**Hand-over: outdoor patrol robot for a city police district**

I visited the district's patrol unit and its depot. They want a wheeled patrol robot that also serves as a call point. It drives rounds over squares, pavements and a border forecourt, watches with cameras, and puts a passer-by through to an officer at one press. They will take 60 a year. It is a premium product: reliability and public safety come before price.

**Duty**
- 8 hours on a charge, at up to 2 m/s.
- Climbs and holds on 15° ramps, and takes 40 mm steps.
- Driving into a kerb at 1 m/s must leave it fit to drive.
- Outdoors all year, 0 to 40 °C, rain, dust and strong sun. IP55.

**Room**
- Passes 900 mm gates and turns on the spot in a 1.5 m passage.
- Draws up beside a caller or dock without shunting.
- At most 1.2 m long, 1.9 m high and 135 kg, for the van's tail lift.

**People**
- Call button 0.8 to 1.2 m above ground.
- Main cameras at least 1.25 m up, able to look ahead, behind and to both sides.
- Someone leaning on it with 150 N at 1.4 m, on level ground, must not tip it.
- Anyone can halt it by hand. It stops if it touches someone, and before a stair or kerb edge.

**Fits what they have**
- 51.2 V battery packs.
- Docks with three contacts in a column, 28 mm apart, the middle one 198 mm above ground.
- 22 mm panel buttons to IEC 60947-5-1, from their own spares.

**Depot**
- Battery changed within 15 minutes, without anyone lifting it.
- A wheel can be changed without opening the body.

---

## What the street asks of each wheel

I size drives at the 135 kg limit. My mass budget is 105 kg, but the tally of pieces comes to about 120 kg, an estimate still to be weighed. Strength and stability use 120 kg.

- **Ramp:** 135 × 9.81 × sin 15° = 343 N, plus 26 N of rolling drag. On a 135 mm wheel radius that is 50 N·m in all.
- **Kerb:** I take 3 kN fore and aft at one axle for 1 m/s, with up to 3.75 kN upward. Both are estimates to be tested.
- **Leaning:** 150 N × 1.4 m = 210 N·m.

## Turning on the spot without dragging tyres

| Layout | At 135 kg | Result |
|---|---|---|
| Four fixed wheels, skid steered | 0.8 × 331 N × 275/396 × 0.135 m = 25 N·m a wheel to turn | Drags its tyres and cannot move sideways |
| Two driven wheels and castors | 50 / 2 = 25 N·m a wheel on the ramp | Needs twice the motor; small castors meet the step |
| Four driven, steered wheels | 50 / 4 = 12.5 N·m a wheel | Chosen |

Each wheel steers ±90°. A drive shaft from the chassis cannot follow that angle, so the motor sits in the hub and drives the rim without gears. Track is 570 mm and wheelbase 550 mm.

| Axis | Needs | Has, rated / peak |
|---|---|---|
| Wheel | 12.5 N·m on the ramp | 14 / 30 N·m, 2 m/s |
| Steering | 0.8 × 331 N × 0.039 m = 10 N·m standing | 16 / 45 N·m |
| Head pan | About 1.5 N·m for seal and acceleration, an estimate to be tested | 4 / 8 N·m, 60°/s |

A standing wheel needs 331 N × 0.096 m = 32 N·m to lift itself over a 40 mm edge. That is just over the peak, so the other wheels must push.

## A sprung wheel that still turns 90°

Four unsprung wheels stand on three when the ground is uneven, and drive and braking suffer. Each axle therefore sits in a carrier that slides on two 20 mm rods under a turning yoke, 15 mm down and 22 mm up.

The spring gives 79,000 × 4⁴ / (8 × 34³ × 6) = 10.7 N/mm. Fitted at 82 mm from 101 mm free, it carries 204 N. Rubber takes the last 12 mm upward.

The rods' roots are the critical section. With 3 kN aft and 3.75 kN up at full bump, the worse rod sees √(169.5² + 224.5²) = 281 N·m. Over 785 mm³ that is 358 MPa, against 600 MPa taken as core yield. The lower 95 mm is bored to 14 mm to save weight, below the greatest bending.

The steering spindle runs in two angular contact bearings with load centres 64 mm apart. At full droop the lower one takes 3 kN × 256/64 = 12 kN, against 17 kN static. The servo reaches the spindle through a 20:1 gearbox and a 20:60 gear pair. At peak torque the teeth carry 45 / 0.060 = 750 N.

The wheel's middle lies 54 mm outboard of the carrier. Both kerb loads together, 4.8 kN, give 259 N·m and 357 MPa in the axle's hollow section at the carrier's face, and more at the keyway that starts 4 mm further in and leaves 1.25 mm of wall over the bore. The axle is of 42CrMo4 for that, but its strength at the keyway isn't shown yet and has to be worked out before release.

## Heavy things low, and a battery that slides out

The 19 kg pack lies in a closed tub whose floor is 150 mm above ground. Lifting it out upwards would mean removing the equipment rack first. A door in the tub's end lets it slide level onto a trolley. The bumper is mounted on that door and leaves with it.

A 5 mm deck plate closes the tub and carries the steering housings, framed by 34 mm ribs. The electronics stand on one gasketed lid with four 765 mm posts. These also carry shelves, neck, skirt and torso, so the rack is built on a bench.

## Skin for 60 a year

Injection moulds for shells this large do not pay at 60 a year, and pressed metal needs tools too. Formed 3 mm ASA needs one simple tool a shape, but asks for draft, round edges and trimmed openings. Printed nylon bosses, bonded inside, supply the detail that forming cannot. Deck and riser have 3 mm of play in their screw holes and foam behind them, for scatter and growth in the sun.

| Pieces | Material | Process, and what it asks |
|---|---|---|
| Tub, liners, deck brackets, door, lid, shelves | Aluminium 5052-H32 | Laser and brake; bend radius equals thickness |
| Deck plate, straight ribs | 6061-T6 | Laser; slots locate the ribs in each other for welding |
| Outer ribs | 6061-T4 | Laser and brake; the softer temper bends |
| Yoke, carrier | 6061-T6 | Milled; paired bores in one set-up |
| Rim, covers, stator cup, housings | 6061-T6 | Turned; bearing seats in one chucking |
| Axle, spindle, pinion | 42CrMo4 | Turned; pinion hobbed |
| Steering gear | 7075-T6 | Hobbed, hard anodised |
| Guide rods | Hardened shaft steel | Bought ground, then drilled and grooved |
| Posts | 6063-T6 | Sawn slotted profile |
| Bumper | S235 | Sawn tube and plate, welded |
| Shells / visor | ASA / polycarbonate | Thermoformed |
| Bosses, seats, bezels | PA12 | Powder printed |
| Lenses, light guides | Acrylic | Laser cut; shoulder lenses then bent |
| Dock block / contacts | PBT-GF30 / copper | Milled |

Motors, brakes, bearings, tyres, dampers, servos, battery, drivers and sensors are bought.

## Stopping for people, drops and dead batteries

Each wheel has a 22 N·m brake that closes without current: 88 N·m in all, against 46 N·m to hold 135 kg on 15°. Two stop buttons, the call button and the bumper's safety edge act through a two-channel relay.

The edge yields 32 mm after switching. From 0.2 m/s, on slopes to 5°, a stop takes 0.2 × 0.1 s + 0.2² / (2 × 2.8) = 27 mm, so the robot slows to that speed near anything it sees. Down a wet 15° ramp it brakes at only 2.8 − 9.81 × (sin 15° − sin 5°) = 1.1 m/s² and needs 38 mm, so beyond 5° it creeps at 0.15 m/s, which takes 25 mm. These sums hold only if the drives keep the speed down until the brakes grip: rolling free for 0.1 s at 15° adds 9.81 × sin 15° × 0.1 s = 0.25 m/s. The relay therefore cuts the brakes' supply first, on which the drives slow the wheels to zero, and cuts torque 0.2 s later. If the battery's supply itself fails, or the 24 V that feeds the relay, the robot does roll free for that 0.1 s. From 0.15 m/s down a wet 15° ramp it then needs about 0.10 m, more than the edge yields. This stays open: both supplies need a reserve that keeps relay and drives alive until the brakes grip. Only one end has an edge, so it also creeps backwards and sideways.

Sensors at the corners see the ground about 1.03 m ahead of where the tyre touches it. I estimate 0.91 m for a wet stop from 2 m/s down 5°. Steeper slopes are limited to 1 m/s.

## Seeing over people

The camera head pans ±170° about a diagonal, so the 20° it cannot face lies on no main direction. The lidar stands above it on a fixed mast through the hollow neck, so panning never turns the map.

## Leads that twist

Each wheel cable rises through the hollow spindle into a free loop. The 530 mm between the yoke's groove and the first clip take the ±90°. Head cables pass between mast and neck shaft, and twist in slack loops below it. The wheel's plug is in its axle end, so a wheel comes off after one plug and one nut.

## Order of building

1. Weld and coat the chassis; fit the dock and ground sensors.
2. Build wheels and struts; fit them with gears and servos.
3. Build the rack on its lid and screw it down.
4. Add neck, collar, head and lidar.
5. Lower deck, riser and skirt over the head; fit torso halves and arms.
6. Slide in the battery, plug it in and close the door.

## Check against the brief

| Target | Verdict |
|---|---|
| 8 h | Not shown at a mean of about 1 m/s: 2,304 Wh × 0.9 / 255 W = 8.1 h is less than 2% over, with an estimated 30 W of it for rolling. Missed at a steady 2 m/s, where rolling takes 26 N × 2 m/s = 52 W: 7.5 h. Almost no reserve for ageing. The pack must hold at least 277 W × 8 h / (0.9 × 51.2 V) = 48.1 Ah, plus what ageing and motor losses take, at a cost in weight and room; whether the depot's own packs hold that must still be asked |
| 2 m/s | Met forwards on a free path, to 5° of slope; 1 m/s on steeper ones, and 0.2 m/s (0.15 m/s beyond 5°) within 1.2 m of anything it sees |
| 15° ramp, climb and hold | Met: 14 against 12.5 N·m; 88 against 46 N·m |
| 40 mm step | To be tested for grip |
| Kerb at 1 m/s | To be tested; 358 MPa at the rod root, and the axle's strength at its keyway must first be worked out |
| 900 mm gate | Met as modelled, without side edges: about 739 mm; 840 mm with wheels turned fully. Missed with them, at up to 920 mm, until the track is narrower |
| Turn in 1.5 m | Met: 2 × √(328² + 543²) = 1,269 mm |
| Draw up without shunting | Met: drives sideways |
| Length, height | Met: 1,031 and 1,650 mm |
| 135 kg | Met by the 120 kg estimate, which is over my own 105 kg budget; the larger pack and the added edges must stay within the 15 kg left |
| Call button, cameras | Met: about 1,030 and 1,407 mm |
| All four views | Met |
| Leaning | Met: 120 × 9.81 × 0.275 = 324 N·m resists 210 |
| Halt by hand, drops | Provided; stopping distances to be tested |
| Stops on touch | Missed in part: only the bumper feels a touch; sides and chest end rely on creep speed and the hand-operated stops. Both need safety edges on the same relay, which must leave the dock its way to the contacts, the wheels their way off and the ground sensors their view. The model that follows has neither these edges, nor the narrower track and tub, nor the larger pack, nor the reserve for both supplies, and all of them hold up its release |
| IP55, 0 to 40 °C, sun | To be tested; how hot battery and electronics get at 40 °C in strong sun must first be calculated |
| Dock, packs, buttons | Met for voltage (51.2 V), contact places (28 mm apart, the middle one 198 mm up) and button holes (22.3 mm). Open for the rest: contacts lie 16 mm behind the deck's edge, so the dock must reach under it. The depot must still say whether its docks do, and whether its packs match the modelled 180 × 600 × 126 mm; if not, dock housing or tub must change |
| Battery in 15 minutes | No lifting; time to be tested |
| Wheel change | Met as modelled, without side edges |
| Price | Not costed |

**Weak spots.** A full kerb at 2 m/s roughly doubles the wheel load and takes the rods, at about 716 MPa, past their core yield; rods, axle, steering bearings, yoke and deck plate may take a set and need inspection. The inertial unit reports such a blow, and the computer then halts the robot until that is done; the threshold is still to be found by test. The bumper passes over low kerbs and cannot warn of them. So either the ground sensors must prove able to slow the robot to 1 m/s ahead of a kerb, or rods, axle, steering bearings, yoke and deck plate must grow. Turned fully, the tyres stand 52 mm outside the deck. They would reach a foot first, so the side edges must stand further out still. An edge 45 mm deep takes up to 45 − 32 = 13 mm to switch, and the stop 27 mm: that makes up to 840 + 2 × (13 + 27) = 920 mm, so a narrower track has to be worked out for the 900 mm gate, at a cost in stability. Turned tyres clear the tub by only 285 − 135 − 140 = 10 mm, so the tub must shrink too, and still take the larger pack. The brakes' 0.3 mm gap must be shimmed wheel by wheel.

design.py (build123d, millimetres) builds the pieces and their assembly, and ends with product, the parts list, where each made piece names the folder of its shop programs. Its other words: bodies: what moves as one, the first standing still; joins: how the copies of a body hold; joints: a tree, each at 0 in the pose drawn; stops: copies that meet at the end of a range; couples: gears, screws, belts and cables; rolls: how it runs on the floor; springs: their two ends; cables: drawn only; order: each copy with the way it comes from, and how far; show: about six seconds of the product at work; along: threaded on before the wire is fixed; yearly: how many are made in a year; spec: the ratings, loads, sizes and flows of such a product; drives: what moves each axis; tolerances: datums, sizes and fits that matter, by piece. Part 1 of 6:

FILE: design.py
"""Outdoor police patrol robot: four steered and sprung hub-motor wheels, a call point in the chest, a panning camera head under a fixed lidar.

The chest faces -y. The bumper bar, at +y, leads when driving.
"""

import math
from bisect import bisect
from functools import cache
from itertools import accumulate

from build123d import *


# ---- Skin. A row is (z, half width, y of the chest side, y of the far side, fullness, y of the widest line).
WALL, BOND, FILM = 3, 0.2, 0.06  # formed wall; glue line; paint
DECK_Z, DECK_TOP, DECK_DRAFT, DECK_EDGE = 326, 412, 4, 10
DECK_X, DECK_Y, DECK_BOW, DECK_CORNER = 368, 488, 2200, 120
WAIST_X, WAIST_Y, WAIST_RUN, WAIST_R = 314, 125, 80, 40
RISER_Z, RISER_TOP, RISER_DRAFT, RISER_LEDGE = 405, 472, 3, 22
RISER_X, RISER_FRONT, RISER_BACK, RISER_CORNERS = 291, -386, 366, (65, 90)
RISER_GAP, COVER_PLAY = 3, 3  # round the riser, for its seal; of the screws in the holes of deck and riser
SKIRT_FLOOR_T, AIR_SLOT, AIR_SLOT_Y, AIR_SLOTS = 2, (44, 6), 422, 15
AIR_FILTER, WAIST_FILTER = (280, 56, 6), (1, 7)  # mats under the intake slots; heights of the strip inside the torso's hem
VENT_FILTER_H, VENT_FILTER_GRIP = 12, 1  # the foam in each baffle's mouth, and how much larger it is on every side
EDGE_GAP, EDGE_SEAL, EDGE_SEAL_H, FLOOR_SEAL = 3, 4, 7, 4.5  # round deck plate and skirt floor; the foam strip and the foam angle that close it, as sold
HEM_Z, BAND_Z, BAND_TOP = 464, 606, 742
SKIRT = ((444, 361, -477, 475, 3.9, 0), (464, 360, -476, 474, 3.9, 0), (484, 358, -474, 472, 3.9, 0), (555, 314, -420, 416, 3.3, 0),
         (615, 282, -364, 372, 2.9, 0), (680, 249, -308, 334, 2.6, 0), (760, 208, -246, 284, 2.5, 0))
WAIST_EDGE = ((0, -341), (75, -336), (145, -304), (190, -258), (223, -203), (250, -128), (263, -22), (266, 109), (251, 226), (192, 313), (100, 357), (0, 365))  # half of the skirt's opening
SCOOP_X, SCOOP_Y, SCOOP_RUN, SCOOP_DRAFT, SCOOP_EDGE = 302, 120, 75, 3, 12
TAIL_LAMP_AT, TAIL_LAMP_SLOPE, TAIL_LAMP_SIZE, TAIL_LAMP_RIM = (0, -415, 560), 48, (206, 54), 7
LENS_T, TAIL_LENS_Z, TAIL_WINDOW, LED_BAR = 3, 2.5, (176, 22), (160, 22, 8)  # the window as seen from above
KEY_SEAT_AT, KEY_SEAT_SLOPE, KEY_SEAT_PITCH = (0, 416, 555), 52, 56  # reset key and brake release, on the skirt's far end
SEAT_D, SEAT_HOLE, SEAT_FACE, SEAT_PANEL_T = 64, 46, 6, 4  # of the seats that carry 22 mm devices on a curved shell
TORSO_FRAME = Location((0, 20, 693), (-6, 0, 0))  # the torso leans towards the far end
TORSO_H, SEAM = 489, 0.6
TORSO_SECTION = (2.7, 0, 0.045)  # fullness, widest line, and the draft with which both halves lean in from it
TORSO = tuple((*row, *TORSO_SECTION) for row in ((-20, 258, -309, 350), (0, 252, -303, 344), (95, 222, -276, 313), (195, 202, -257, 282), (345, 183, -238, 231), (490, 170, -224, 182), (510, 168, -222, 175)))
STRIP_H, STRIP_T, STRIP_FEED_Z, STRIP_NECK = 17, 7, 10, (5, 2)
PANEL_Z, PANEL_SIZE, PANEL_PITCH = 350, (108, 168), 72
PANEL_HOLE, PANEL_NOTCH = 22.3, (3.2, 24.1)  # IEC 60947-5-1, for 22 mm devices in panels of 1 to 6: the hole; its notch, and the height over both
PANEL_FLOORS = {-1: (-216, 6), 1: (211, 19)}  # y and lean of the oval panels' floors
STOP_SEAT_AT, STOP_SEAT_TURN, STOP_SEAT_LEAN = (189, -60, 245), 8, 8  # on the chest shell's left flank, within reach from the trailing end and from the side
VENT_ANGLE, VENT_W, VENTS = 50, 8, (((-76, 115), (11, 96)), ((-89, 84), (0, 67)))  # the chest slots face that far round from the front; their ends, (across, z)
BAFFLE, BAFFLE_GAP, BAFFLE_T, BAFFLE_LAND = ((-98, 135), (-98, 83), (0, 64), (22, 80), (22, 135)), 14, 2, 4  # the pocket behind the slots, (across, z)
TORSO_MOUTHS = (((2, 472), (30, 476)), ((17, 174), (51, 180)))  # slots that let the screws in
COLLAR_Z, COLLAR_TOP, COLLAR_HOLE, NECK_IN_TORSO = 485, 544, 84, -47
COLLAR = ((470, 176, -231, 195, 2.6, 0), (485, 174, -229, 190, 2.6, 0), (499, 171, -226, 182, 2.6, 0), (516, 151, -209, 150, 2.5, -12),
          (533, 112, -170, 88, 2.3, -32), (542, 86, -136, 46, 2.1, -44), (544, 72, -119, 25, 2, -47))
COLLAR_SEAL, COLLAR_SQUEEZE = (10, 8), 2.5  # the foam strip inside the collar, as sold, and how far the torso's top edge sinks into it
ARM_X, ARM_AT, ARM_SWEEP, ARM_L = 258, (-5, 395), 29, 325  # outer face; shoulder (y, z) in the torso
ARM_R, ARM_TIP_R, ARM_DRAFT, ARM_EDGE, ARM_DEPTH = 77, 38, 5, 22, 110
ARM_EYE_D, ARM_CAMERA_DEPTH, ARM_LENS = 76, 14, ((125, 27), (318, 11))  # the lens's ends: distance from the shoulder, radius
NECK_Y, HEAD_YAW = 30, -62
CHIN_Z, HEAD_SPLIT, CROWN_Z, HEAD_WIDEST = 1275, 1405, 1534, 70
HEAD = ((CHIN_Z, 95, -110, 110, 2.3, 20), (1281, 126, -148, 130, 2.3, 50), (1300, 149, -175, 142, 2.3, HEAD_WIDEST), (1340, 169, -202, 154, 2.3, HEAD_WIDEST), (1372, 183, -212, 172, 2.3, HEAD_WIDEST),
        (HEAD_SPLIT, 185, -216, 174, 2.3, HEAD_WIDEST), (1476, 177, -195, 168, 2.3, HEAD_WIDEST), (1505, 149, -176, 142, 2.3, 55), (1528, 112, -142, 114, 2.3, 30),
        (CROWN_Z, 76, -90, 80, 2.2, 0))  # at the back it has a knuckle below and a peak above; the hollow between them is filled to draw from the tool
VISOR_LOW, VISOR_TOP, VISOR_END, VISOR_LAP = 1340, 1469, 54, 10
VISOR_SIDE = ((-260, VISOR_LOW), (-165, VISOR_LOW, 60), (-112, 1350, 40), (-47, 1395, 40), (VISOR_END, HEAD_SPLIT), (VISOR_END - 6, 1447, 10), (-9, VISOR_TOP, 30), (-260, VISOR_TOP))  # the window, (y, z)
EYE_X, EYE_Z, EYE_D, EYE_BACK = 62, 1407, 88, -152
VISOR_WALL = 2
BEZEL_LAP, BEZEL_TAPER = 7, 22  # the flange behind the visor; its rim tapers towards the back, so that it ends blunt where the visor is steep
LENS_SEAL, SEAM_TAPE = (35, 48), (16, 1.5)  # against rain
NECK_LIP, NECK_SEAL, NECK_SEAL_Z, CONE_FOOT = (81, 96), (75, 90, 8), 1248, 1250  # the lip's bore and outside; its ISO 6194 seal
SONAR_X, SONAR_Y, SONAR_Z, SONAR_D, SONAR_DEPTH = 226, 270, 376, 24, 13
DECK_SCREW_X, DECK_SCREW_Y, DECK_SCREW_Z = (148, 284), 90, 350
RISER_SCREW_Z, RISER_SCREW_PITCH = 419, 126
SKIRT_SCREW_Z, SKIRT_SCREWS = 591, {-1: (272, -232), 1: (255, 268)}  # x, and y where the hole opens
TORSO_SCREWS = {"upper": (155, 20, 1176, 4), "lower": (189, -15, 881, 2)}  # x, y of the ear's face, z, the ear's thickness
BOSS_H, BOSS_REACH, BOSS_CHANNEL, BOSS_FLOOR = 22, (12, 35), 9.5, 6  # the reach is inboard and outboard of the screw
SKIRT_BOSS_L, CHEST_BOSS_L = {-1: (174, 124), 1: (106, 70)}, {"upper": (88, 82), "lower": (98, 84)}  # lengths of a boss's underside and top
ARM_SCREW_ANGLE, ARM_SCREW_DEPTH, ARM_SCREW_AT = 50, 28, (36, 86)
ARM_POST_AT = (300, 48)  # down the arm's rear flank, and under its face
EPAULETTE_DEPTH, EPAULETTE_SIZE, BEACON_D, ARM_LED, ARM_WIRES = 50, (56, 38), 28, (0, -190), (40, 330)
ARM_WIRE_HOLE, ARM_LEADS = 20, {"camera": (-4, 4), "lamp": (4, 2.5)}  # the mouth in the back shell; each lead's place across its grommet, and its size
ARM_GROMMET_X, ARM_GROMMET_TURN, ARM_GROMMET_LEAN, ARM_GROMMET_LIP = 182.2, 5, 6, 2  # it lies square to the shell

# ---- Chassis
TRACK, WHEELBASE = 570, 550
FLOOR_Z, PLATE_Z, PLATE_T, TUB_T = 150, 328, 5, 2
PLATE_TOP = PLATE_Z + PLATE_T
TUB_X, TUB_Y, TUB_END_SLOPE, TUB_HORN = 140, 400, 76, 308
SPONSON_X, SPONSON_Y, TUB_SIDE_SLOPE = 184, 130, 56
FOAM, GASKET_T, GASKET_STOP = 3, 2, 10  # foam as cut and as squeezed; the rings that it is screwed down on
HATCH, LID, LID_T, HATCH_R = (250, 610), (300, 660), 5, 12
LID_Z = PLATE_TOP + GASKET_T
LID_TOP = LID_Z + LID_T
LID_SCREW_X, LID_SCREW_PITCH = 133, 155
RIB_T, RIB_H, RIB_AT, RIB_TOE = 4, 34, 42, (12, 55)  # ribs frame each steering housing, that far from its axis; height and length of their sloping ends
INNER_RIB_L, CROSS_RIB_REACH, OUTER_RIB_LEG, OUTER_RIB_BENDS = 360, 133, 170, (25, 50)  # the outer rib bends towards the waist and towards the end
DOOR, DOORWAY, DOOR_Z, DOOR_T, DOOR_SCREW_AT = (278, 174), (250, 136), 239, 4, (129, 79)  # the battery slides out through the tub's far end
BATTERY, BATTERY_Z, BATTERY_PLAY, BATTERY_FOOT = (180, 600, 126), 174, 2, (120, 20, 5)  # it lies on two rails, with a foot at its near end
BATTERY_EAR, BATTERY_SCREW_AT, LUG_PLATE_T = (22, 3, 24), (103, 26), 3  # two ears at its far end are screwed to lugs in the tub
SLIDE_L, SLIDE_Y, SLIDE_SHELF, SLIDE_LIP = 700, 48, 16, 10  # the battery's rails
DOCK_Y, DOCK_W, DOCK_Z, DOCK_WINDOW, DOCK_WINDOW_Z = -468, 130, (152, 288), (78, 26), 263
CONTACT, CONTACT_Z, CONTACT_PITCH, CONTACT_SCREW_X, BLOCK_T, BLOCK_POCKET = (60, 18, 12), 198, 28, 18, 14, 6
TERMINAL_SLEEVE, LUG_T, LUG_REACH, LUG_H = (8, 8.5), 1, 9, 11  # the sleeve stands 0.5 proud of the block
DOCK_SCREWS = [(side * x, z - CONTACT_Z) for x, z in ((44, 233), (51, 192)) for side in (-1, 1)]
WALL_SCREW_X, WALL_SCREW_Z = (118, 200), 301
SWITCH_AT, SOCKET_AT, SERVICE_AT, SERVICE_SCREW_X = (112, 268), (168, 268), (128, 228), 38  # (x, z) on the tub's end
PORT_GASKET_T, PORT_GAP = 1, 0.8  # as sold and as squeezed
LINER_HOLE = (364, 284)  # (y, z) of the grommet and the breather
BUMPER_Y, BUMPER_Z, BUMPER_L, BUMPER_ARM_X, TUBE, TUBE_WALL = 488, 212, 656, 112, 20, 2
EDGE_DEPTH, EDGE_H = 45, 22  # it gives 32 after it has switched; a stop from the creep speed of 0.2 m/s takes 27 at most (0.1 s, then 2.8 m/s2)
BUMPER_FOOT_W, BUMPER_FOOT_T, BUMPER_SCREW_Y = 36, 5, (-32, 84)  # up the door, whose edge lies on the liners there
# Each corner has two drop sensors. One looks along y and sees the ground 1030 ahead of the tyre: a stop from 2 m/s (0.1 s, then the brakes) takes 680 dry,
# 740 wet and 910 wet down 5 degrees. The other looks down beside the deck, 200 ahead of a tyre that creeps sideways
DROP_SENSOR, DROP_LIGHT = (18, 20), 12  # its size, and the way that its light needs
DROP_RELIEF, DROP_RELIEF_Y = (20, 11, 5), 381  # an upright slot ends the floor of the flat beam's way at a land of 1.8
DROPS = (((322, 402), 90, 20, 40), ((296, 410), 0, 60, 16))  # each beam: where it passes the deck plate, its heading and dip, and how far behind that the sensor lies
HOOD, HOOD_T, HOOD_SCREWS = ((310, 350), (334, 350), (350, 372, 6), (350, 402, 10), (326, 432, 8), (312, 432, 3), (300, 423), (270, 423, 3), (270, 394, 6)), 3, ((299, 382), (342, 386))

# ---- Wheel, along its axle with +z outwards
TYRE_D, TYRE_W, RIM_D, RIM_W, TREAD_BLOCKS = 270, 78, 176, 62, 36
TYRE_BORE, BEAD_W = 172, 64  # as moulded: it is stretched over the rim, and its beads are squeezed between the covers
COVER_D, COVER_FLAT_D, COVER_Z, COVER_PCD, COVER_SEAT, COVER_SCREWS = 190, 150, 47, 166, 36, {1: 8, -1: 4}
AXLE_D, AXLE_BORE, AXLE_END, HUB_BEARING, HUB_BEARING_Z = 20, 10.5, -105, (20, 47, 14), 28
ROTOR_D, AIR_GAP_D, STATOR_BORE, STACK = 158, 145, 98, (-8, 20)
CUP_WEB, CUP_LEAD_R, AXLE_LEAD_Z = (-10, -2), 20.5, 8
BRAKE_D, BRAKE_PCD, ARMATURE_PCD, ARMATURE_T, BRAKE_SPRING_T, BRAKE_GAP, ENCODER_AT = 84, 68, 60, 5.5, 0.5, 0.3, (0, -33)
BRAKE_SHIM, HUB_FLOAT = (4, 8, 0.5), 1.5  # DIN 988, from 0.1 to 1.0 thick as measured; free room beside the floating bearing
HUB_CIRCLIP, HUB_SHIM, HUB_NOSE = (49.5, 1.75, 1.85), (37, 47, 0.2), 5  # DIN 472 for a 47 bore: groove diameter, thickness, groove width; DIN 988; the inner cover's hub beyond its bearing
HALL_BOARD, HALL_AT, HALL_PITCH = (55, 72.4, 1.6), -45, 16  # radii and thickness; angles of its three sensors
RIVET_D, RIVET_HEAD, HEAD_ROOM = 4, (7, 1), (9, 2)  # of the brake's spring: its rivets, and the holes in which rivet and screw heads stand free
SOCKET_THREAD, SOCKET_NOSE, SOCKET_COLLAR, PLUG_ELBOW, PLUG_TURN = (12, 8), 15, 3, (20, 16), 210  # the wheel's plug in the end of the axle
KEY, CUP_KEY, CARRIER_KEY, GEAR_KEY, PULLEY_KEY = 6, (-15, 18), (-72, 28), (374, 14), (1101, 18)  # section; middle and length of each key
AXLE_NUT, SPINDLE_NUT, NECK_NUT = (20, 1, 32, 9.6), (35, 1.5, 50, 11.3), (50, 1.5, 68, 12.9)  # self-locking GUK nuts: thread, pitch, outside, height

# ---- Suspension and steering, about the steering axis with +x outwards
AXLE_Z = TYRE_D / 2
ROD_X, ROD_Y, ROD_D, ROD_ENDS, BUSH_Z = -73, 70, 20, (136, 302), (162, 222)
ROD_SEAT_D, ROD_LEAD_IN = ROD_D - 0.03, 0.5  # the yoke's seats are R7, a press fit on the h6 rods
ROD_BORE, ROD_CIRCLIP = (14, 95), (19, 1.2, 1.3)  # in the rod's lower end, and its depth; DIN 471 for a 20 shaft: groove diameter, thickness, groove width
BUSH, WIPER = (23, 10), (26, 4)  # outside and length
CARRIER_T, SPRING_Z, SPRING_D, SPRING_WIRE, SPRING_FREE, SPRING_COILS, SEAT_T = 38, 182, 38, 4, 101, 6, 3
DROOP, BUMP_FREE, BUMP = 15, 10, 22  # the bump stops touch at 10 and take 20 J by 22, where the tyre is still 4 from the yoke
DAMPER_D, DAMPER_SINK, DAMPER_TOP, DAMPER_STROKE = 20, 14, 54, (20, 30)  # the stroke out and in from the ride height
YOKE_Z, YOKE_WEB_Z, TABLE_Z, TABLE_D, TABLE_T, YOKE_PCD, GROOVE_ANGLE, GROOVE = 270, 296, 308, 130, 10, 56, 165, (10, 9)
YOKE_POCKET, YOKE_POCKET_Y = 22, 36  # from below, between damper and rods
TABLE_RECESS, GEAR_HOLES, SPINDLE_PLUG_Z = (80, 120, 7), (6, 82, 20), (336, 356)  # under the turntable; count, circle and size of the gear's holes; the foam in the spindle
SPINDLE_FLANGE, SPINDLE_BORE, SPINDLE_TOP, STEER_BEARING, STEER_BEARING_Z = (70, 311), 22, 394, (35, 62, 14), (325, 349)  # back to back, the bearings' load centres lie 64 apart
HOUSING_D, HOUSING_Z, HOUSING_FLANGE_D, HOUSING_PCD = 72, (320, 367), 100, 86
MODULE, GEAR_TEETH, PINION_TEETH, GEAR_Z, BACKLASH = 2, 60, 20, (370, 382), 0.12
GEAR_CENTRES = MODULE * (GEAR_TEETH + PINION_TEETH) / 2
SERVO_Z, SERVO_PCD, SERVO_SPIGOT, SERVO_SHAFT, SERVO_L, SERVO_FEET = 403, 70, 50, 14, 138, (36, 128)  # 60 mm gearbox flange
STEER_RANGE = 90

# ---- Rack
POST, POST_X, POST_Y, POST_TOP = 30, 95, (-75, 175), 1105
SHELF_Z, SHELF_T, SHELF_X, SHELF_DROP = (480, 680, 860), 2, 122, 20
RAIL_T, RAIL_H, NECK_PLATE_T = 5, 24, 4
GLANDS = ((-100, -265), (100, -230), (100, -260), (100, -290), (-100, 290))  # supply (M16); battery bus, dock receiver, service port, and the safety edge's socket (M12)
CLIP_POST, CLIP_REACH, CLIP_T, HUB_CLIP_AT, HEAD_CLIP_AT = 65, 11, 1.5, (90, 130), (26, 68)  # P-clips hold the cables that twist
HUB_LOOP = (28, 255)  # how far the free loop of a wheel's cable lies inboard of the steering axis, and reaches along the side
HUB_CABLE, HEAD_CABLE, EDGE_CABLE, CHARGE_CABLE = 7, 4, 4, 7
BOARDS = {"Power board": ((110, 70), (0, 50), LID_TOP), "Control board": ((140, 70), (0, 112), SHELF_Z[1])}  # size, middle, the face it stands on
BOARD_T, STANDOFF, BOARD_MARGIN = 2, 8, 5
BOARD_PLUGS = [(15 * (k - 2.5), y) for y in (-28, 28) for k in range(6)]
DROP_PLUGS = [(x, 12 * (k - 1.5)) for x in (-63, 63) for k in range(4)]  # on the control board's short sides
UNITS = {  # bought units: size, pattern of their M4 holes, sockets on top, and the places of their copies
    "Wheel driver": ((150, 96, 32), (130, 56), 7, [(0, -268, LID_TOP), (0, 272, LID_TOP)]),
    "Contactor": ((60, 44, 58), (46, 0), 3, [(10, -170, LID_TOP), (26, -116, LID_TOP)]),
    "Pre-charge resistor": ((56, 24, 16), (40, 0), 2, [(40, -46, LID_TOP)]),
    "Fuse block": ((96, 84, 34), (70, 0), 12, [(-76, -170, LID_TOP)]),
    "Main converter": ((74, 74, 32), (0, 56), 5, [(-80, -8, SHELF_Z[0])]),
    "Converter": ((74, 74, 32), (0, 56), 2, [(x, -8, SHELF_Z[0]) for x in (0, 80)]),
    "Safety relay": ((150, 80, 28), (120, 0), 14, [(0, 100, SHELF_Z[0])]),
    "Computer": ((170, 112, 56), (140, 84), 5, [(0, 6, SHELF_Z[1])]),
    "Network switch": ((150, 56, 30), (120, 0), 11, [(0, 122, SHELF_Z[2])]),
    "Router": ((64, 90, 26), (0, 66), 2, [(-76, 35, SHELF_Z[2])]),
    "Intercom": ((64, 90, 24), (0, 66), 6, [(76, 35, SHELF_Z[2])]),
    "Inertial unit": ((46, 38, 22), (32, 0), 1, [(0, -30, SHELF_Z[2])]),
}
FAN_AT, FAN_HOLES, SPEAKER_AT, SPEAKER_HOLES = (168, 50), 71.5, (152, 55), 50

# ---- Neck and head, about the neck's axis
NECK_BEARING, NECK_BEARING_Z, NECK_HOUSING_D, NECK_PILOT, NECK_PCD = (50, 72, 12), (1113, 1163), 92, 70, 82
NECK_BORE, NECK_FOOT, NECK_FLANGE, HEAD_PCD, COLLAR_PCD = 38, 1072, (NECK_SEAL[0], 1245, 1266), 62, 116
BELT_PITCH, BELT_W, PULLEY_TEETH, PULLEY_Z, PAN_CENTRES = 5, 9, (72, 18), (1087, 1099), 103.5  # HTD 450-5M-9
GROOVE_R, GROOVE_DEPTH, GROOVE_FLARE, GROOVE_TIP_R = 1.6, 2.2, 6, 0.5  # the HTD 5M groove
PAN_MOTOR_PCD, PAN_PIN_R, PAN_STOP_R, PIN_HOLE = 35, 50, 52, 4.97
PAN_MIDDLE, PAN_RANGE = -135, 170  # from the chest: the head looks ahead, back and to both sides, and its stop lies on a diagonal
MAST_D, MAST_FLANGE_H, MAST_FLANGE_PCD, MAST_BUSH_D, DOG_POINT = 20, 30, 44, 28, (3.5, 2.5)
LIDAR_D, LIDAR_BASE_Z, LIDAR_Z, LIDAR_WINDOW, LIDAR_TOP, LIDAR_PCD = 109, 1541, 1578, (1589, 1633), 1650, 80
LIDAR_COVER_T, LIDAR_COVER_TOP, LIDAR_COVER_ANGLE = 3, 1595, 64
LIDAR_BOX, LIDAR_BOX_WALL, LIDAR_BOX_FALL = (40, 72), 2.5, 5  # the cover's box: width and reach from the axis; its roof falls away under the lowest beam
LIDAR_OUTLET, LIDAR_LEAD_Y, CONDUIT, CONDUIT_Z = (18, 67, 8), -62, (10, 12), 1557  # width, reach and height; the leads go down from it, and through a sleeve into the mast
CHEEK_X, CHEEK_T, CAMERA_SCREWS, CROWN_SCREW_AT = 40, 2, (-120, -90), (54, 20)
PLUG, LEAD_HOLE = 8, 8  # height of a plug; the hole for a cable bush


# ---------------------------------------------------------------- modelling aids

def blend(rows):
    """A function from 0..1 to a row, on curves that pass through the given rows without overshoot; and the length of those curves."""
    steps = [math.hypot(b[0] - a[0], max(abs(v - u) for u, v in zip(a[1:4], b[1:4]))) for a, b in zip(rows, rows[1:])]
    rates = [[(v - u) / h for u, v in zip(a, b)] for a, b, h in zip(rows, rows[1:], steps)]
    slopes = [rates[0], *([2 * p * q / (p + q) if p * q > 0 else 0 for p, q in zip(a, b)] for a, b in zip(rates, rates[1:])), rates[-1]]
    run = [0, *accumulate(steps)]

    def row(share):
        k = min(max(bisect(run, share * run[-1]) - 1, 0), len(steps) - 1)
        t, h = (share * run[-1] - run[k]) / steps[k], steps[k]
        return [(1 + 2 * t) * (1 - t) ** 2 * a + t * (1 - t) ** 2 * h * p + t * t * (3 - 2 * t) * b + t * t * (t - 1) * h * q
                for a, b, p, q in zip(rows[k], rows[k + 1], slopes[k], slopes[k + 1])]
    return row, run[-1]


def on_row(row, angle):
    """The point of a row's outline at an angle from +y."""
    z, half, y0, y1, n, mid, *lean = row
    c, s = math.cos(angle), math.sin(angle)
    r = (abs(c) ** n + abs(s) ** n) ** (-1 / n)
    y = (y1 - mid if c > 0 else mid - y0) * r * c
    return Vector((half - sum(lean) * abs(y)) * r * s, mid + y, z)


@cache
def skin(rows, inset=0):
    """The solid lofted through the rows, with its surface moved in by inset."""
    row, length = blend(rows)
    count, round_it, step, wires = max(round(length / 16), 14), 40, 0.001, []
    for i in range(count + 1):
        below, here, above = (row(i / count + k * step) for k in (-1, 0, 1))
        points = []
        for angle in (2 * math.pi * j / round_it for j in range(round_it)):
            inward = (on_row(here, angle + step) - on_row(here, angle - step)).cross(on_row(above, angle) - on_row(below, angle))
            points.append(on_row(here, angle) + inward.normalized() * inset)
        if i in (0, count):
            level = round(sum(p.Z for p in points) / round_it, 1)
            points = [Vector(p.X, p.Y, level) for p in points]
        wires.append(Wire([Edge.make_spline(points, periodic=True, parameters=list(range(round_it + 1)))]))
    return Solid.make_loft(wires)


def room(x=(-600, 600), y=(-600, 600), z=(-600, 1800)):
    """A box between limits, to trim by."""
    (x0, x1), (y0, y1), (z0, z1) = sorted(x), sorted(y), sorted(z)
    return Solid.make_box(x1 - x0, y1 - y0, z1 - z0, Plane((x0, y0, z0)))


def prism(sketch, plane, start, end):
    """The sketch, laid on the plane and drawn out from start to end along its normal."""
    return Compound([Solid.extrude(plane.offset(start).location * face, plane.z_dir * (end - start)) for face in sketch.faces()])


def slot(length, width, turn=0):
    with BuildSketch() as s:
        SlotOverall(length, width, rotation=turn)
    return s.sketch


def discs(d, *spots):
    with BuildSketch() as s:
        with Locations(*spots or [(0, 0)]):
            Circle(d / 2)
    return s.sketch


def panel_holes(*spots):
    """Holes for 22 mm devices, with the notch that keeps them from turning."""
    with BuildSketch() as s:
        with Locations(*spots):
            Circle(PANEL_HOLE / 2)
            Rectangle(PANEL_NOTCH[0], PANEL_NOTCH[1] - PANEL_HOLE / 2, align=(Align.CENTER, Align.MIN))
    return s.sketch


def teardrop(a, b):
    """The outline round two circles on the -y axis, each (distance, radius)."""
    (s0, r0), (s1, r1) = a, b
    lean = math.asin((r0 - r1) / (s1 - s0))
    c, s = math.cos(lean), math.sin(lean)
    with BuildSketch() as sketch:
        with BuildLine():
            top = ThreePointArc((r0 * c, -s0 - r0 * s), (0, r0 - s0), (-r0 * c, -s0 - r0 * s))
            tip = ThreePointArc((-r1 * c, -s1 - r1 * s), (0, -s1 - r1), (r1 * c, -s1 - r1 * s))
            Line(top @ 1, tip @ 0)
            Line(tip @ 1, top @ 0)
        make_face()
    return sketch.sketch


def outline(*corners):
    """A polygon; a corner's third number is its radius."""
    with BuildSketch() as s:
        turn = sum(a[0] * b[1] - b[0] * a[1] for a, b in zip(corners, corners[1:] + corners[:1]))
        Polygon(*(c[:2] for c in (corners if turn > 0 else corners[::-1])), align=None)
        for x, y, r in (c for c in corners if len(c) > 2):
            fillet(s.vertices().sort_by_distance((x, y, 0))[0], r)
    return s.sketch


def both_sides(*corners):
    """The corners of a half outline, followed by their mirror images in x."""
    return (*corners, *((-c[0], *c[1:]) for c in corners[::-1] if c[0]))


def holes(plane, spots, d, depth):
    """Holes from the plane down into the piece that is being built."""
    add(prism(discs(d, *spots), plane, -depth, 0), mode=Mode.SUBTRACT)


def circle_of(count, pcd, start=0):
    return [(pcd / 2 * math.cos(a), pcd / 2 * math.sin(a)) for a in (math.radians(start + 360 * k / count) for k in range(count))]


def grid(dx, dy, at=(0, 0)):
    return [(at[0] + i * dx / 2, at[1] + j * dy / 2) for i in ((-1, 1) if dx else (0,)) for j in ((-1, 1) if dy else (0,))]


def tapped_holes(plane, spots, d, depth):
    """Blind threads, with the tap drill's hole three pitches deeper."""
    holes(plane, spots, d, depth)
    holes(plane, spots, TAP_DRILL[d], depth + 3 * PITCH[d])


def countersunk_holes(plane, spots, d, depth):
    holes(plane, spots, CLEAR[d], depth)
    add([Solid.make_cone(1.12 * d, 0.5 * d, 0.62 * d, Plane(plane.from_local_coords(spot), z_dir=-plane.z_dir)) for spot in spots], mode=Mode.SUBTRACT)


def facing_down(z):
    """A plane that looks down; its y runs against the piece's."""
    return Plane((0, 0, z), x_dir=(1, 0, 0), z_dir=(0, 0, -1))


def turned(*corners, mode=Mode.ADD):
    """Revolves a profile of (radius, z) about z in the piece that is being built; a corner's third number is its chamfer."""
    points = []
    for before, here, after in zip(corners[-1:] + corners, corners, corners[1:] + corners[:1]):
        corner = Vector(here[:2])
        points += [tuple(corner + (Vector(other[:2]) - corner).normalized() * here[2])[:2] for other in (before, after)] if len(here) > 2 else [here]
    add(Solid.revolve(Plane.XZ * outline(*points).face(), 360, Axis.Z), mode=mode)


def ring(bore, outside, z0, z1, edge=0):
    with BuildPart() as p:
        turned(*((d / 2, z, edge) if edge else (d / 2, z) for d, z in ((bore, z0), (outside, z0), (outside, z1), (bore, z1))))
    return p.part


def block(width, length, z0, z1, radius=0, at=(0, 0)):
    """An upright block with round corners."""
    with BuildSketch() as s:
        with Locations(at):
            RectangleRounded(width, length, radius) if radius else Rectangle(width, length)
    return prism(s.sketch, Plane.XY, z0, z1)


def key_seat(shaft_d, key, depth):
    """A closed keyway in the +x side of a shaft along z."""
    add(prism(slot(key[1], KEY, 90), Plane((0, 0, key[0]), x_dir=(0, 1, 0), z_dir=(1, 0, 0)), shaft_d / 2 - depth, shaft_d), mode=Mode.SUBTRACT)


def keyway(width, reach):
    """A keyway along +x of a bore along z."""
    add(room((0, reach), (-width / 2, width / 2)), mode=Mode.SUBTRACT)


def spur_gear(teeth):
    """Involute teeth at 20 degrees, one of them on +x."""
    pitch, pressure = MODULE * teeth / 2, math.radians(20)
    base, tip, root = pitch * math.cos(pressure), pitch + MODULE, pitch - 1.25 * MODULE
    start = max(base, root)

    def flank(r, k, side):
        roll = math.acos(min(base / r, 1))
        angle = 2 * math.pi * k / teeth + side * ((math.pi * MODULE / 2 - BACKLASH) / (2 * pitch) + math.tan(pressure) - pressure - math.tan(roll) + roll)
        return r * math.cos(angle), r * math.sin(angle)
    edges = []
    for k in range(teeth):
        edges += [Edge.make_three_point_arc(*(flank(r, k, side) for r in (start, pitch, tip))) for side in (-1, 1)]
        edges += [Edge.make_line(flank(root, k, side), flank(start, k, side)) for side in (-1, 1) if start > root]
        edges += [Edge.make_line(flank(tip, k, -1), flank(tip, k, 1)), Edge.make_line(flank(root, k, 1), flank(root, k + 1, -1))]
    return Face(Wire.combine(edges)[0])


def sheet_edge(x, y, heading, z=0):
    """An edge of a level sheet: the plane's y points away from the sheet, along the heading."""
    return Plane((x, y, z), x_dir=(math.sin(math.radians(heading)), -math.cos(math.radians(heading)), 0), z_dir=(0, 0, 1))


def inner_radius(t):
    return t if t < 4 else 1.25 * t


def folded(edge, angle, t):
    """The plane of the flange beyond a bend at that edge; a positive angle folds up."""
    centre = t + inner_radius(t) if angle > 0 else -inner_radius(t)
    return Plane(edge.location * Pos(0, 0, centre) * Rot(angle, 0, 0) * Pos(0, 0, -centre))


def flange(edge, x0, x1, angle, t, *corners):
    """Adds a bend from x0 to x1 along the edge, and beyond it a flange with these further corners. Gives the flange's plane."""
    centre = t + inner_radius(t) if angle > 0 else -inner_radius(t)
    section = edge.location * Plane.XZ.location * outline((x0, 0), (x1, 0), (x1, t), (x0, t)).face()
    add(Solid.revolve(section, abs(angle), Axis(edge.from_local_coords((0, 0, centre)), edge.x_dir * math.copysign(1, angle))))
    add(prism(outline((x0, 0), (x1, 0), *corners), folded(edge, angle, t), 0, t))
    return folded(edge, angle, t)


def far_edge(plane, length):
    return Plane(plane.location * Pos(0, length, 0))


PITCH = {3: 0.5, 4: 0.7, 5: 0.8, 6: 1, 8: 1.25, 12: 1.5, 16: 1.5}  # M12 and M16, for glands, are fine
TAP_DRILL = {3: 2.5, 4: 3.3, 5: 4.2, 6: 5, 8: 6.8, 12: 10.5, 16: 14.5}
CLEAR = {3: 3.4, 4: 4.5, 5: 5.5, 6: 6.6, 8: 9}
CLINCH = {3: 4.2, 4: 5.4, 5: 6.4, 6: 8.7}  # holes for self-clinching nuts
FLIP, NECK = Rot(180, 0, 0), Pos(0, NECK_Y)
HEAD_SCREWS, COLLAR_SCREWS, CROWN_SCREWS = circle_of(4, HEAD_PCD, 45), circle_of(4, COLLAR_PCD, 45), grid(2 * CROWN_SCREW_AT[0], 2 * CROWN_SCREW_AT[1])
RISER_SCREWS = [((k - 1.5) * RISER_SCREW_PITCH, 0) for k in range(4)]


# ---------------------------------------------------------------- bumper deck and riser

def deck_plan(inset):
    """Bowed ends, round corners and a waist between the wheels."""
    x, bow, slant = DECK_X - inset, DECK_BOW - inset, inset * math.tan(math.atan2(DECK_X - WAIST_X, WAIST_RUN) / 2)
    end = DECK_Y - DECK_BOW + math.sqrt(bow ** 2 - x ** 2)
    side = [(x, -end), (x, -WAIST_Y - WAIST_RUN - slant), (WAIST_X - inset, -WAIST_Y - slant)]
    side += [(a, -b) for a, b in side[::-1]]
    with BuildSketch() as s:
        with BuildLine():
            for way in (1, -1):
                Polyline(*((way * a, way * b) for a, b in side))
                ThreePointArc((way * x, way * end), (0, way * (DECK_Y - inset)), (-way * x, way * end))
        make_face()
        fillet([v for v in s.vertices() if abs(v.X) < x - 1], WAIST_R + inset)
        fillet([v for v in s.vertices() if abs(v.X) > x - 1 and abs(v.Y) < end - 1], WAIST_R - inset)
        fillet([v for v in s.vertices() if abs(v.Y) > end - 1], DECK_CORNER - inset)
    return s.sketch


def riser_plan(inset):
    near, far = (r - inset for r in RISER_CORNERS)
    return outline(*both_sides((RISER_X - inset, RISER_FRONT + inset, near), (RISER_X - inset, RISER_BACK - inset, far)))


def plinth(plan, z0, z1, draft, edge, inset):
    """A drafted block with a round top edge. It starts 20 below z0, where the formed sheet is trimmed."""
    with BuildPart() as p:
        with BuildSketch(Plane.XY.offset(z0 - 20)):
            add(plan(inset - 20 * math.tan(math.radians(draft))))
        extrude(amount=z1 - z0 + 20 - inset, taper=draft)
        fillet(p.faces().sort_by(Axis.Z)[-1].edges(), edge - inset)
    return p.part


def deck_body(inset=0):
    return plinth(deck_plan, DECK_Z, DECK_TOP, DECK_DRAFT, DECK_EDGE, inset)


def riser_body(inset=0):
    return plinth(riser_plan, RISER_Z, RISER_TOP, RISER_DRAFT, DECK_EDGE, inset)


def on_deck(end, across, z):
    """The plane on the deck's outside at height z: on an end (+-1) at x = across, or for end = 0 on the side at across = (x, y)."""
    lean = math.radians(DECK_DRAFT)
    if end:
        x, rise = math.copysign(DECK_X - DECK_CORNER, across), math.sqrt((DECK_BOW - DECK_CORNER) ** 2 - (DECK_X - DECK_CORNER) ** 2)
        on_bow = abs(across) / DECK_BOW < abs(x) / (DECK_BOW - DECK_CORNER)
        centre, r = (Vector(0, end * (DECK_Y - DECK_BOW)), DECK_BOW) if on_bow else (Vector(x, end * (DECK_Y - DECK_BOW + rise)), DECK_CORNER)
        out = Vector((across - centre.X) / r, end * math.sqrt(1 - ((across - centre.X) / r) ** 2))
        foot = centre + out * r
    else:
        out, foot = Vector(math.copysign(1, across[0]), 0), Vector(*across)
    return Plane(foot - out * (z - DECK_Z) * math.tan(lean) + Vector(0, 0, z), x_dir=Vector(0, 0, 1).cross(out), z_dir=out * math.cos(lean) + Vector(0, 0, math.sin(lean)))


def on_riser(end):
    """The plane on the riser's outside at an end (+-1), at the height of its screws."""
    lean = math.radians(RISER_DRAFT)
    y = (RISER_BACK if end > 0 else RISER_FRONT) - end * (RISER_SCREW_Z - RISER_Z) * math.tan(lean)
    return Plane((0, y, RISER_SCREW_Z), x_dir=(-end, 0, 0), z_dir=(0, end * math.cos(lean), math.sin(lean)))


SONARS = [on_deck(e, x, SONAR_Z) for e in (-1, 1) for x in (-SONAR_X, SONAR_X)] + [on_deck(0, at, SONAR_Z) for at in grid(2 * DECK_X, 2 * SONAR_Y)]
DECK_FIXINGS = [on_deck(e, side * x, DECK_SCREW_Z) for e in (-1, 1) for x in DECK_SCREW_X for side in (-1, 1)] + [on_deck(0, at, DECK_SCREW_Z) for at in grid(2 * WAIST_X, 2 * DECK_SCREW_Y)]


def make_bumper_deck():
    with BuildPart() as p:
        add(deck_body())
        add(deck_body(WALL), mode=Mode.SUBTRACT)
        split(bisect_by=Plane.XY.offset(DECK_Z))
        add(prism(riser_plan(-RISER_GAP), Plane.XY, DECK_TOP - 10, DECK_TOP + 1), mode=Mode.SUBTRACT)
        for seat in SONARS:
            holes(seat.offset(1), [(0, 0)], SONAR_D + 0.5, WALL + 2)
        for seat in DECK_FIXINGS:
            holes(seat.offset(1), [(0, 0)], 5 + COVER_PLAY, WALL + 2)
    return p.part


def make_riser():
    with BuildPart() as p:
        add(riser_body())
        add(riser_body(WALL), mode=Mode.SUBTRACT)
        split(bisect_by=Plane.XY.offset(RISER_Z))
        add(prism(riser_plan(RISER_LEDGE), Plane.XY, RISER_TOP - 10, RISER_TOP + 1), mode=Mode.SUBTRACT)
        for end in (-1, 1):
            holes(on_riser(end).offset(1), RISER_SCREWS, 4 + COVER_PLAY, WALL + 2)
    return p.part


def make_riser_seal():
    """Sits in the deck's opening and presses on the riser, so that rain runs off outwards and not onto the steering gears."""
    with BuildPart() as p:
        add(prism(riser_plan(-RISER_GAP) - riser_plan(1.5), Plane.XY, DECK_TOP - WALL, DECK_TOP))
        add(prism(riser_plan(-RISER_GAP - 4) - riser_plan(1.5), Plane.XY, DECK_TOP, DECK_TOP + 1.5))
    return p.part


def make_deck_seal():
    """Sticks to the deck plate's edge. The drafted deck squeezes it as it comes down."""
    with BuildPart() as p:
        add(prism(deck_plan(WALL + EDGE_GAP - EDGE_SEAL) - deck_plan(WALL + EDGE_GAP), Plane.XY, PLATE_T - EDGE_SEAL_H, PLATE_T))
    return p.part


# ---------------------------------------------------------------- skirt and waist band

@cache
def skirt_body(inset=0):
    """The flared skirt with a scoop in each side."""
    slant = inset * math.tan(math.atan2(100, SCOOP_RUN * 1.5) / 2)
    x, y = SCOOP_X - inset, SCOOP_Y + slant
    with BuildPart() as scoop:
        with BuildSketch(Plane.XY.offset(HEM_Z - 30)):
            add(outline((x, -y, WAIST_R + inset), (x + 100, -y - SCOOP_RUN * 1.5), (x + 100, y + SCOOP_RUN * 1.5), (x, y, WAIST_R + inset)))
        extrude(amount=200, taper=-SCOOP_DRAFT)
    cutter = scoop.part
    with BuildPart() as p:
        add(skin(SKIRT, inset))
        add([cutter, cutter.rotate(Axis.Z, 180)], mode=Mode.SUBTRACT)
        flare = max(p.faces(), key=lambda f: f.area if f.geom_type == GeomType.BSPLINE else 0)
        fillet([e for e in flare.edges() if (e @ 0.5).Z > SKIRT[0][0] + 1 and abs((e @ 0.5).X) > SCOOP_X - 20], SCOOP_EDGE - inset)
    return p.part


def waist_opening():
    with BuildSketch() as s:
        with BuildLine():
            Spline(*both_sides(*WAIST_EDGE), periodic=True)
        make_face()
    return s.sketch


TAIL_LAMP = Plane(TAIL_LAMP_AT, x_dir=(1, 0, 0), z_dir=(0, -math.sin(math.radians(TAIL_LAMP_SLOPE)), math.cos(math.radians(TAIL_LAMP_SLOPE))))
KEY_SEAT = Plane(KEY_SEAT_AT, x_dir=(-1, 0, 0), z_dir=(0, math.sin(math.radians(KEY_SEAT_SLOPE)), math.cos(math.radians(KEY_SEAT_SLOPE))))
KEY_SPOTS = grid(KEY_SEAT_PITCH, 0)  # reset switch, brake release
SKIRT_MOUTHS = [Plane((side * x, y + end * 30, SKIRT_SCREW_Z), z_dir=(0, end, 0)) for end, (x, y) in SKIRT_SCREWS.items() for side in (-1, 1)]


def tail_window():
    with BuildSketch() as s:
        with Locations((0, TAIL_LAMP_AT[1] + WALL / 2)):
            SlotOverall(*TAIL_WINDOW)
    return s.sketch


def make_skirt():
    with BuildPart() as p:
        add(skirt_body())
        add(skirt_body(WALL), mode=Mode.SUBTRACT)
        add(room(z=(HEM_Z, BAND_TOP)), mode=Mode.INTERSECT)
        add(prism(waist_opening(), Plane.XY, BAND_Z - 10, BAND_TOP + 1), mode=Mode.SUBTRACT)
        add(prism(tail_window(), Plane.XY, HEM_Z + 50, BAND_Z), mode=Mode.SUBTRACT)
        holes(KEY_SEAT.offset(5), KEY_SPOTS, SEAT_HOLE, 15)
        for mouth in SKIRT_MOUTHS:
            holes(mouth, [(0, 0)], 9, 70)
    return p.part


def skirt_floor_rim():
    top = Plane.XY.offset(RISER_TOP + BOND + SKIRT_FLOOR_T)
    return top.to_local_coords((skirt_body(WALL + EDGE_GAP) & Face.make_rect(1200, 1200, top)).face())


def make_skirt_floor():
    """Lies on the riser's ledge and closes the skirt from below; the cooling air comes in through its slots."""
    with BuildPart() as p:
        with BuildSketch():
            add(skirt_floor_rim())
            add(riser_plan(RISER_LEDGE), mode=Mode.SUBTRACT)
            with GridLocations(3 * AIR_SLOT[1], 2 * AIR_SLOT_Y, AIR_SLOTS, 2):
                SlotOverall(*AIR_SLOT, rotation=90, mode=Mode.SUBTRACT)
        extrude(amount=SKIRT_FLOOR_T)
    return p.part


def make_floor_seal():
    """An angle that sticks on the skirt floor, round its edge, and presses on the skirt."""
    rim = skirt_floor_rim().outer_wire()
    with BuildPart() as p:
        extrude(Face(rim.offset_2d(FLOOR_SEAL), [rim.offset_2d(-EDGE_SEAL_H)]), SKIRT_FLOOR_T + FLOOR_SEAL, (0, 0, 1))
        extrude(Face(rim), SKIRT_FLOOR_T, (0, 0, 1), mode=Mode.SUBTRACT)
    return p.part


def make_air_filter():
    """Hangs under a row of intake slots, behind the skirt's hem, where a hand can change it."""
    width, length, t = AIR_FILTER
    with BuildPart() as p:
        add(block(width, length, -t, 0, 5))
    return p.part


def make_waist_band():
    with BuildPart() as p:
        add(skin(SKIRT, WALL + BOND))
        add(room(z=(BAND_Z, BAND_TOP)), mode=Mode.INTERSECT)
        add(skin(SKIRT, 2 * WALL + BOND), mode=Mode.SUBTRACT)
    return p.part

# ---------------------------------------------------------------- torso, in the torso's frame

def panel_plane(end):
    """The floor of the chest's (-1) or the back's (+1) oval panel."""
    y, lean = PANEL_FLOORS[end]
    return Plane((0, y, PANEL_Z), x_dir=(-end, 0, 0), z_dir=(0, end * math.cos(math.radians(lean)), math.sin(math.radians(lean))))


def panel_oval(end, grow=0):
    return prism(slot(PANEL_SIZE[1] + 2 * grow, PANEL_SIZE[0] + 2 * grow, 90), Plane((0, 0, PANEL_Z), x_dir=(-end, 0, 0), z_dir=(0, end, 0)), 130, 320)


STOP_SEAT = Plane(Pos(STOP_SEAT_AT) * Rot(0, 0, 90 - STOP_SEAT_TURN) * Rot(90 - STOP_SEAT_LEAN, 0, 0))
ARM_WIRE_MOUTHS = [Plane((side * 200, *ARM_WIRES), z_dir=(side, 0, 0)) for side in (-1, 1)]


def arm_grommet_seat(side):
    """On the back shell's outside, with z outwards and x towards the far end."""
    return Pos(side * ARM_GROMMET_X, *ARM_WIRES) * Rot(0, 0, 90 + side * ARM_GROMMET_TURN) * Rot(side * (90 - ARM_GROMMET_LEAN), 0, 0)


def vent_slots(side):
    with BuildSketch() as s:
        for a, b in VENTS + TORSO_MOUTHS:
            SlotCenterPoint((side * (a[0] + b[0]) / 2, (a[1] + b[1]) / 2), (side * a[0], a[1]), VENT_W)
    return s.sketch


def strip_mouth(end):
    """The light strip's lead goes in here."""
    hem, above = TORSO[1:3]
    y = 2 + (end > 0)
    return Plane((0, hem[y] + (above[y] - hem[y]) * STRIP_FEED_Z / above[0], STRIP_FEED_Z), x_dir=(1, 0, 0), z_dir=(0, end, 0))


def torso_half(end):
    with BuildPart() as p:
        add(skin(TORSO))
        add(room(y=(end * SEAM / 2, end * 600), z=(0, TORSO_H)), mode=Mode.INTERSECT)
        add(skin(TORSO, WALL), mode=Mode.SUBTRACT)
        add(panel_oval(end), mode=Mode.SUBTRACT)
        holes(strip_mouth(end).offset(2), [(0, 0)], 5, WALL + 4)
    return p.part


def make_chest_shell():
    with BuildPart() as p:
        add(torso_half(-1))
        add([prism(vent_slots(side), Plane.XZ.rotated((0, 0, side * VENT_ANGLE)), 150, 350) for side in (-1, 1)], mode=Mode.SUBTRACT)
        holes(STOP_SEAT.offset(5), [(0, 0)], SEAT_HOLE, 15)
    return p.part


def make_back_shell():
    with BuildPart() as p:
        add(torso_half(1))
        for mouth in ARM_WIRE_MOUTHS:
            holes(mouth, [(0, 0)], ARM_WIRE_HOLE, 40)
    return p.part


def make_arm_grommet():
    """Closes the mouth round an arm's two leads once their plugs are through. Its slits are left out."""
    r, lip = ARM_WIRE_HOLE / 2, ARM_GROMMET_LIP
    with BuildPart() as p:
        turned((0, -WALL - lip), (r + lip, -WALL - lip, 1), (r + lip, -WALL), (r, -WALL), (r, 0), (r + lip, 0), (r + lip, lip, 1), (0, lip))
        for across, d in ARM_LEADS.values():
            holes(Plane.XY.offset(lip), [(across, 0)], d, WALL + 2 * lip)
    return p.part


def vent_baffle(side):
    """A pocket behind the slots. Air and sound pass over its top; rain runs down its floor and out by the lower slot."""
    facing, pocket = Plane.XZ.rotated((0, 0, side * VENT_ANGLE)), outline(*((side * x, z) for x, z in BAFFLE))
    with BuildSketch() as land:
        offset(pocket, BAFFLE_LAND, kind=Kind.INTERSECTION)
    with BuildPart() as p:
        add(prism(land.sketch, facing, 150, 350))
        add(room(z=(0, BAFFLE[0][1] - 1)), mode=Mode.INTERSECT)
        add(skin(TORSO, WALL + BOND), mode=Mode.INTERSECT)
        add(skin(TORSO, WALL + BAFFLE_GAP + BAFFLE_T), mode=Mode.SUBTRACT)
        add(prism(pocket, facing, 150, 350) - skin(TORSO, WALL + BAFFLE_GAP), mode=Mode.SUBTRACT)
    return p.part


def make_left_vent_baffle():
    return vent_baffle(1)


def make_right_vent_baffle():
    return vent_baffle(-1)


def vent_filter(side):
    """Pushed into the baffle's mouth, and pulled out to be washed. It stops dust, and lets air and sound through."""
    top = BAFFLE[0][1] - 1
    with BuildSketch() as oversize:
        offset(outline(*((side * x, z) for x, z in BAFFLE)), VENT_FILTER_GRIP, kind=Kind.INTERSECTION)
    with BuildPart() as p:
        add(prism(oversize.sketch, Plane.XZ.rotated((0, 0, side * VENT_ANGLE)), 150, 350))
        add(room(z=(top - VENT_FILTER_H, top)), mode=Mode.INTERSECT)
        add(skin(TORSO, WALL - VENT_FILTER_GRIP), mode=Mode.INTERSECT)
        add(skin(TORSO, WALL + BAFFLE_GAP + VENT_FILTER_GRIP), mode=Mode.SUBTRACT)
    return p.part


def waist_filter(end):
    """Sticks inside a torso shell's hem and lies on the waist band; drawn as fitted. It comes off with the shell, and is peeled off there to be renewed."""
    with BuildPart() as p:
        add(skin(TORSO, WALL + FILM))
        add(room((-400, 400), (0, end * 600), WAIST_FILTER), mode=Mode.INTERSECT)
        add(TORSO_FRAME.inverse() * skin(SKIRT, WALL + BOND), mode=Mode.SUBTRACT)
    return p.part


def torso_tape(side):
    """Sticks inside the chest shell and laps the back shell."""
    width, t = SEAM_TAPE
    with BuildPart() as p:
        add(skin(TORSO, WALL + FILM))
        add(room((0, side * 300), (-width / 2, width / 2), (2, TORSO_H - 2)), mode=Mode.INTERSECT)
        add(skin(TORSO, WALL + t), mode=Mode.SUBTRACT)
    return p.part


def make_collar():
    with BuildPart() as p:
        add(skin(COLLAR))
        add(room(z=(COLLAR_Z, COLLAR_TOP + 1)), mode=Mode.INTERSECT)
        add(skin(COLLAR, WALL), mode=Mode.SUBTRACT)
        top = Plane((0, NECK_IN_TORSO, COLLAR_TOP + 1))
        holes(top, [(0, 0)], COLLAR_HOLE, 10)
        holes(top, COLLAR_SCREWS, 4, 10)
    return p.part


def make_collar_seal():
    """Sticks inside the collar's rim. The torso shells squeeze it as they are lifted under the collar."""
    (width, height), foot, inside = COLLAR_SEAL, TORSO_H - COLLAR_SQUEEZE, skin(COLLAR, WALL + FILM)
    rim = (inside & Face.make_rect(600, 600, Plane.XY.offset(TORSO_H))).face().outer_wire()
    with BuildPart() as p:
        add(inside)
        add(room(z=(foot, foot + height)), mode=Mode.INTERSECT)
        extrude(Face(rim.offset_2d(-width)), height, both=True, mode=Mode.SUBTRACT)
    return p.part


COLLAR_PLACE = TORSO_FRAME * Pos(0, NECK_IN_TORSO, COLLAR_TOP)


def make_neck_lip():
    """Stands on the leaning collar and holds the neck's seal level. The seal centres it while its glue sets."""
    (bore, outside), (_, seat, width) = NECK_LIP, NECK_SEAL
    foot, top = NECK_SEAL_Z - 20, NECK_SEAL_Z + width
    with BuildPart() as p:
        turned((bore / 2, foot), (outside / 2, foot), (outside / 2, top, 0.8), (seat / 2, top, 0.6), (seat / 2, NECK_SEAL_Z), (bore / 2, NECK_SEAL_Z))
        split(bisect_by=Plane(NECK.inverse() * COLLAR_PLACE).offset(BOND))
    return p.part


def arm_frame(side):
    """In the torso: the origin on the arm's outer face at the shoulder, z outwards, -y down the arm."""
    return Plane((side * ARM_X, *ARM_AT), x_dir=(0, side, 0), z_dir=(side, 0, 0)).location * Rot(0, 0, side * ARM_SWEEP)


@cache
def arm_body(inset=0):
    grow = ARM_DEPTH * math.tan(math.radians(ARM_DRAFT)) - inset
    with BuildPart() as p:
        with BuildSketch(Plane.XY.offset(-ARM_DEPTH)):
            add(teardrop((0, ARM_R + grow), (ARM_L, ARM_TIP_R + grow)))
        extrude(amount=ARM_DEPTH - inset, taper=ARM_DRAFT)
        fillet(p.faces().sort_by(Axis.Z)[-1].edges(), ARM_EDGE - inset)
    return p.part


def on_shoulder(angle, depth):
    """The plane on the arm's flank round the shoulder, at an angle from its +y and a depth under its outer face."""
    lean, out = math.radians(ARM_DRAFT), Vector(-math.sin(math.radians(angle)), math.cos(math.radians(angle)))
    return Plane(out * (ARM_R + depth * math.tan(lean)) - Vector(0, 0, depth), x_dir=Vector(0, 0, 1).cross(out), z_dir=out * math.cos(lean) + Vector(0, 0, math.sin(lean)))


def arm_screws(side):
    """On the shoulder, on the face, and near the tip."""
    rear = on_shoulder(-side * (90 + math.degrees(math.asin((ARM_R - ARM_TIP_R) / ARM_L))), ARM_POST_AT[1])
    return [on_shoulder(side * ARM_SCREW_ANGLE, ARM_SCREW_DEPTH).offset(2 * FILM), Plane((-side * ARM_SCREW_AT[0], -ARM_SCREW_AT[1], FILM)),
            Plane(rear.location * Pos(-side * ARM_POST_AT[0], 0, BOND + FILM))]


def epaulette_seat(side):
    return on_shoulder(-side * ARM_SWEEP, EPAULETTE_DEPTH)


def arm_window():
    """Behind the light guide, for its lamp."""
    with BuildSketch() as s:
        with Locations(ARM_LED):
            SlotOverall(LED_BAR[0] + 2, LED_BAR[1] + 2, rotation=90)
    return s.sketch


def arm(side):
    with BuildPart() as p:
        add(arm_body())
        add(arm_body(WALL), mode=Mode.SUBTRACT)
        add(arm_frame(side).inverse() * skin(TORSO, -1), mode=Mode.SUBTRACT)
        holes(Plane.XY.offset(1), [(0, 0)], ARM_EYE_D, WALL + 2)
        add(prism(arm_window(), Plane.XY, -WALL - 1, 1), mode=Mode.SUBTRACT)
        holes(epaulette_seat(side).offset(1), [(0, 0)], BEACON_D, WALL + 4)
        for seat in arm_screws(side):
            holes(seat.offset(1), [(0, 0)], 4, WALL + 2)
    return p.part


def make_left_arm():
    return arm(1)


def make_right_arm():
    return arm(-1)


# ---------------------------------------------------------------- head shells; the face looks along -y

def visor_window():
    return prism(outline(*VISOR_SIDE), Plane.YZ, -200, 200)


def head_half(z0, z1):
    with BuildPart() as p:
        add(skin(HEAD))
        add(room(z=(z0, z1)), mode=Mode.INTERSECT)
        add(skin(HEAD, WALL), mode=Mode.SUBTRACT)
        add(visor_window(), mode=Mode.SUBTRACT)
    return p.part


def make_jaw():
    with BuildPart() as p:
        add(head_half(CHIN_Z - 1, HEAD_SPLIT - BOND))
        holes(Plane.XY.offset(CHIN_Z + 5), [(0, 0)], NECK_BORE + 4, 10)
        holes(Plane.XY.offset(CHIN_Z + 5), HEAD_SCREWS, 5.5, 10)
    return p.part


def make_crown():
    with BuildPart() as p:
        add(head_half(HEAD_SPLIT + BOND, CROWN_Z + 1))
        holes(Plane.XY.offset(CROWN_Z + 1), [(0, 0)], MAST_BUSH_D + 0.5, 10)
        holes(Plane.XY.offset(CROWN_Z + 1), CROWN_SCREWS, 4.5, 10)
    return p.part


def make_visor():
    with BuildPart() as p:
        add(skin(HEAD, WALL + BOND))
        add(room(y=(-300, VISOR_END + VISOR_LAP), z=(VISOR_LOW - VISOR_LAP, VISOR_TOP + VISOR_LAP)), mode=Mode.INTERSECT)
        add(skin(HEAD, WALL + BOND + VISOR_WALL), mode=Mode.SUBTRACT)
        holes(Plane.XZ.offset(250), grid(2 * EYE_X, 0, (0, EYE_Z)), EYE_D, 150)
    return p.part


def make_seam_tape():
    """Sticks inside the jaw and laps the crown, behind the visor's ends."""
    width, t = SEAM_TAPE
    with BuildPart() as p:
        add(skin(HEAD, WALL + FILM))
        add(room(y=(VISOR_END + VISOR_LAP + 0.5, 300), z=(HEAD_SPLIT - width / 2, HEAD_SPLIT + width / 2)), mode=Mode.INTERSECT)
        add(skin(HEAD, WALL + t), mode=Mode.SUBTRACT)
    return p.part


# ---------------------------------------------------------------- panels, lamps and bonded bosses

def oval_panel(end):
    """A sunk oval that is bonded behind the shell's window, with holes for a camera and a button."""
    floor = panel_plane(end)
    with BuildPart() as p:
        add(panel_oval(end, 9))
        add(skin(TORSO, WALL + BOND), mode=Mode.INTERSECT)
        add(skin(TORSO, 2 * WALL), mode=Mode.SUBTRACT)
        add((panel_oval(end, -0.4) & skin(TORSO, -0.6)).split(floor.offset(-WALL)))
        add(panel_oval(end, -WALL - 0.4).split(floor), mode=Mode.SUBTRACT)
        holes(floor, grid(0, PANEL_PITCH), PANEL_HOLE, WALL)
        if end < 0:
            holes(floor, grid(12, 0, (0, 6)), 4, WALL)  # microphone
        else:
            add(prism(panel_holes((0, -PANEL_PITCH / 2)), floor, -WALL, 0), mode=Mode.SUBTRACT)  # stop button
    return p.part


def make_call_panel():
    return oval_panel(-1)


def make_back_panel():
    return oval_panel(1)
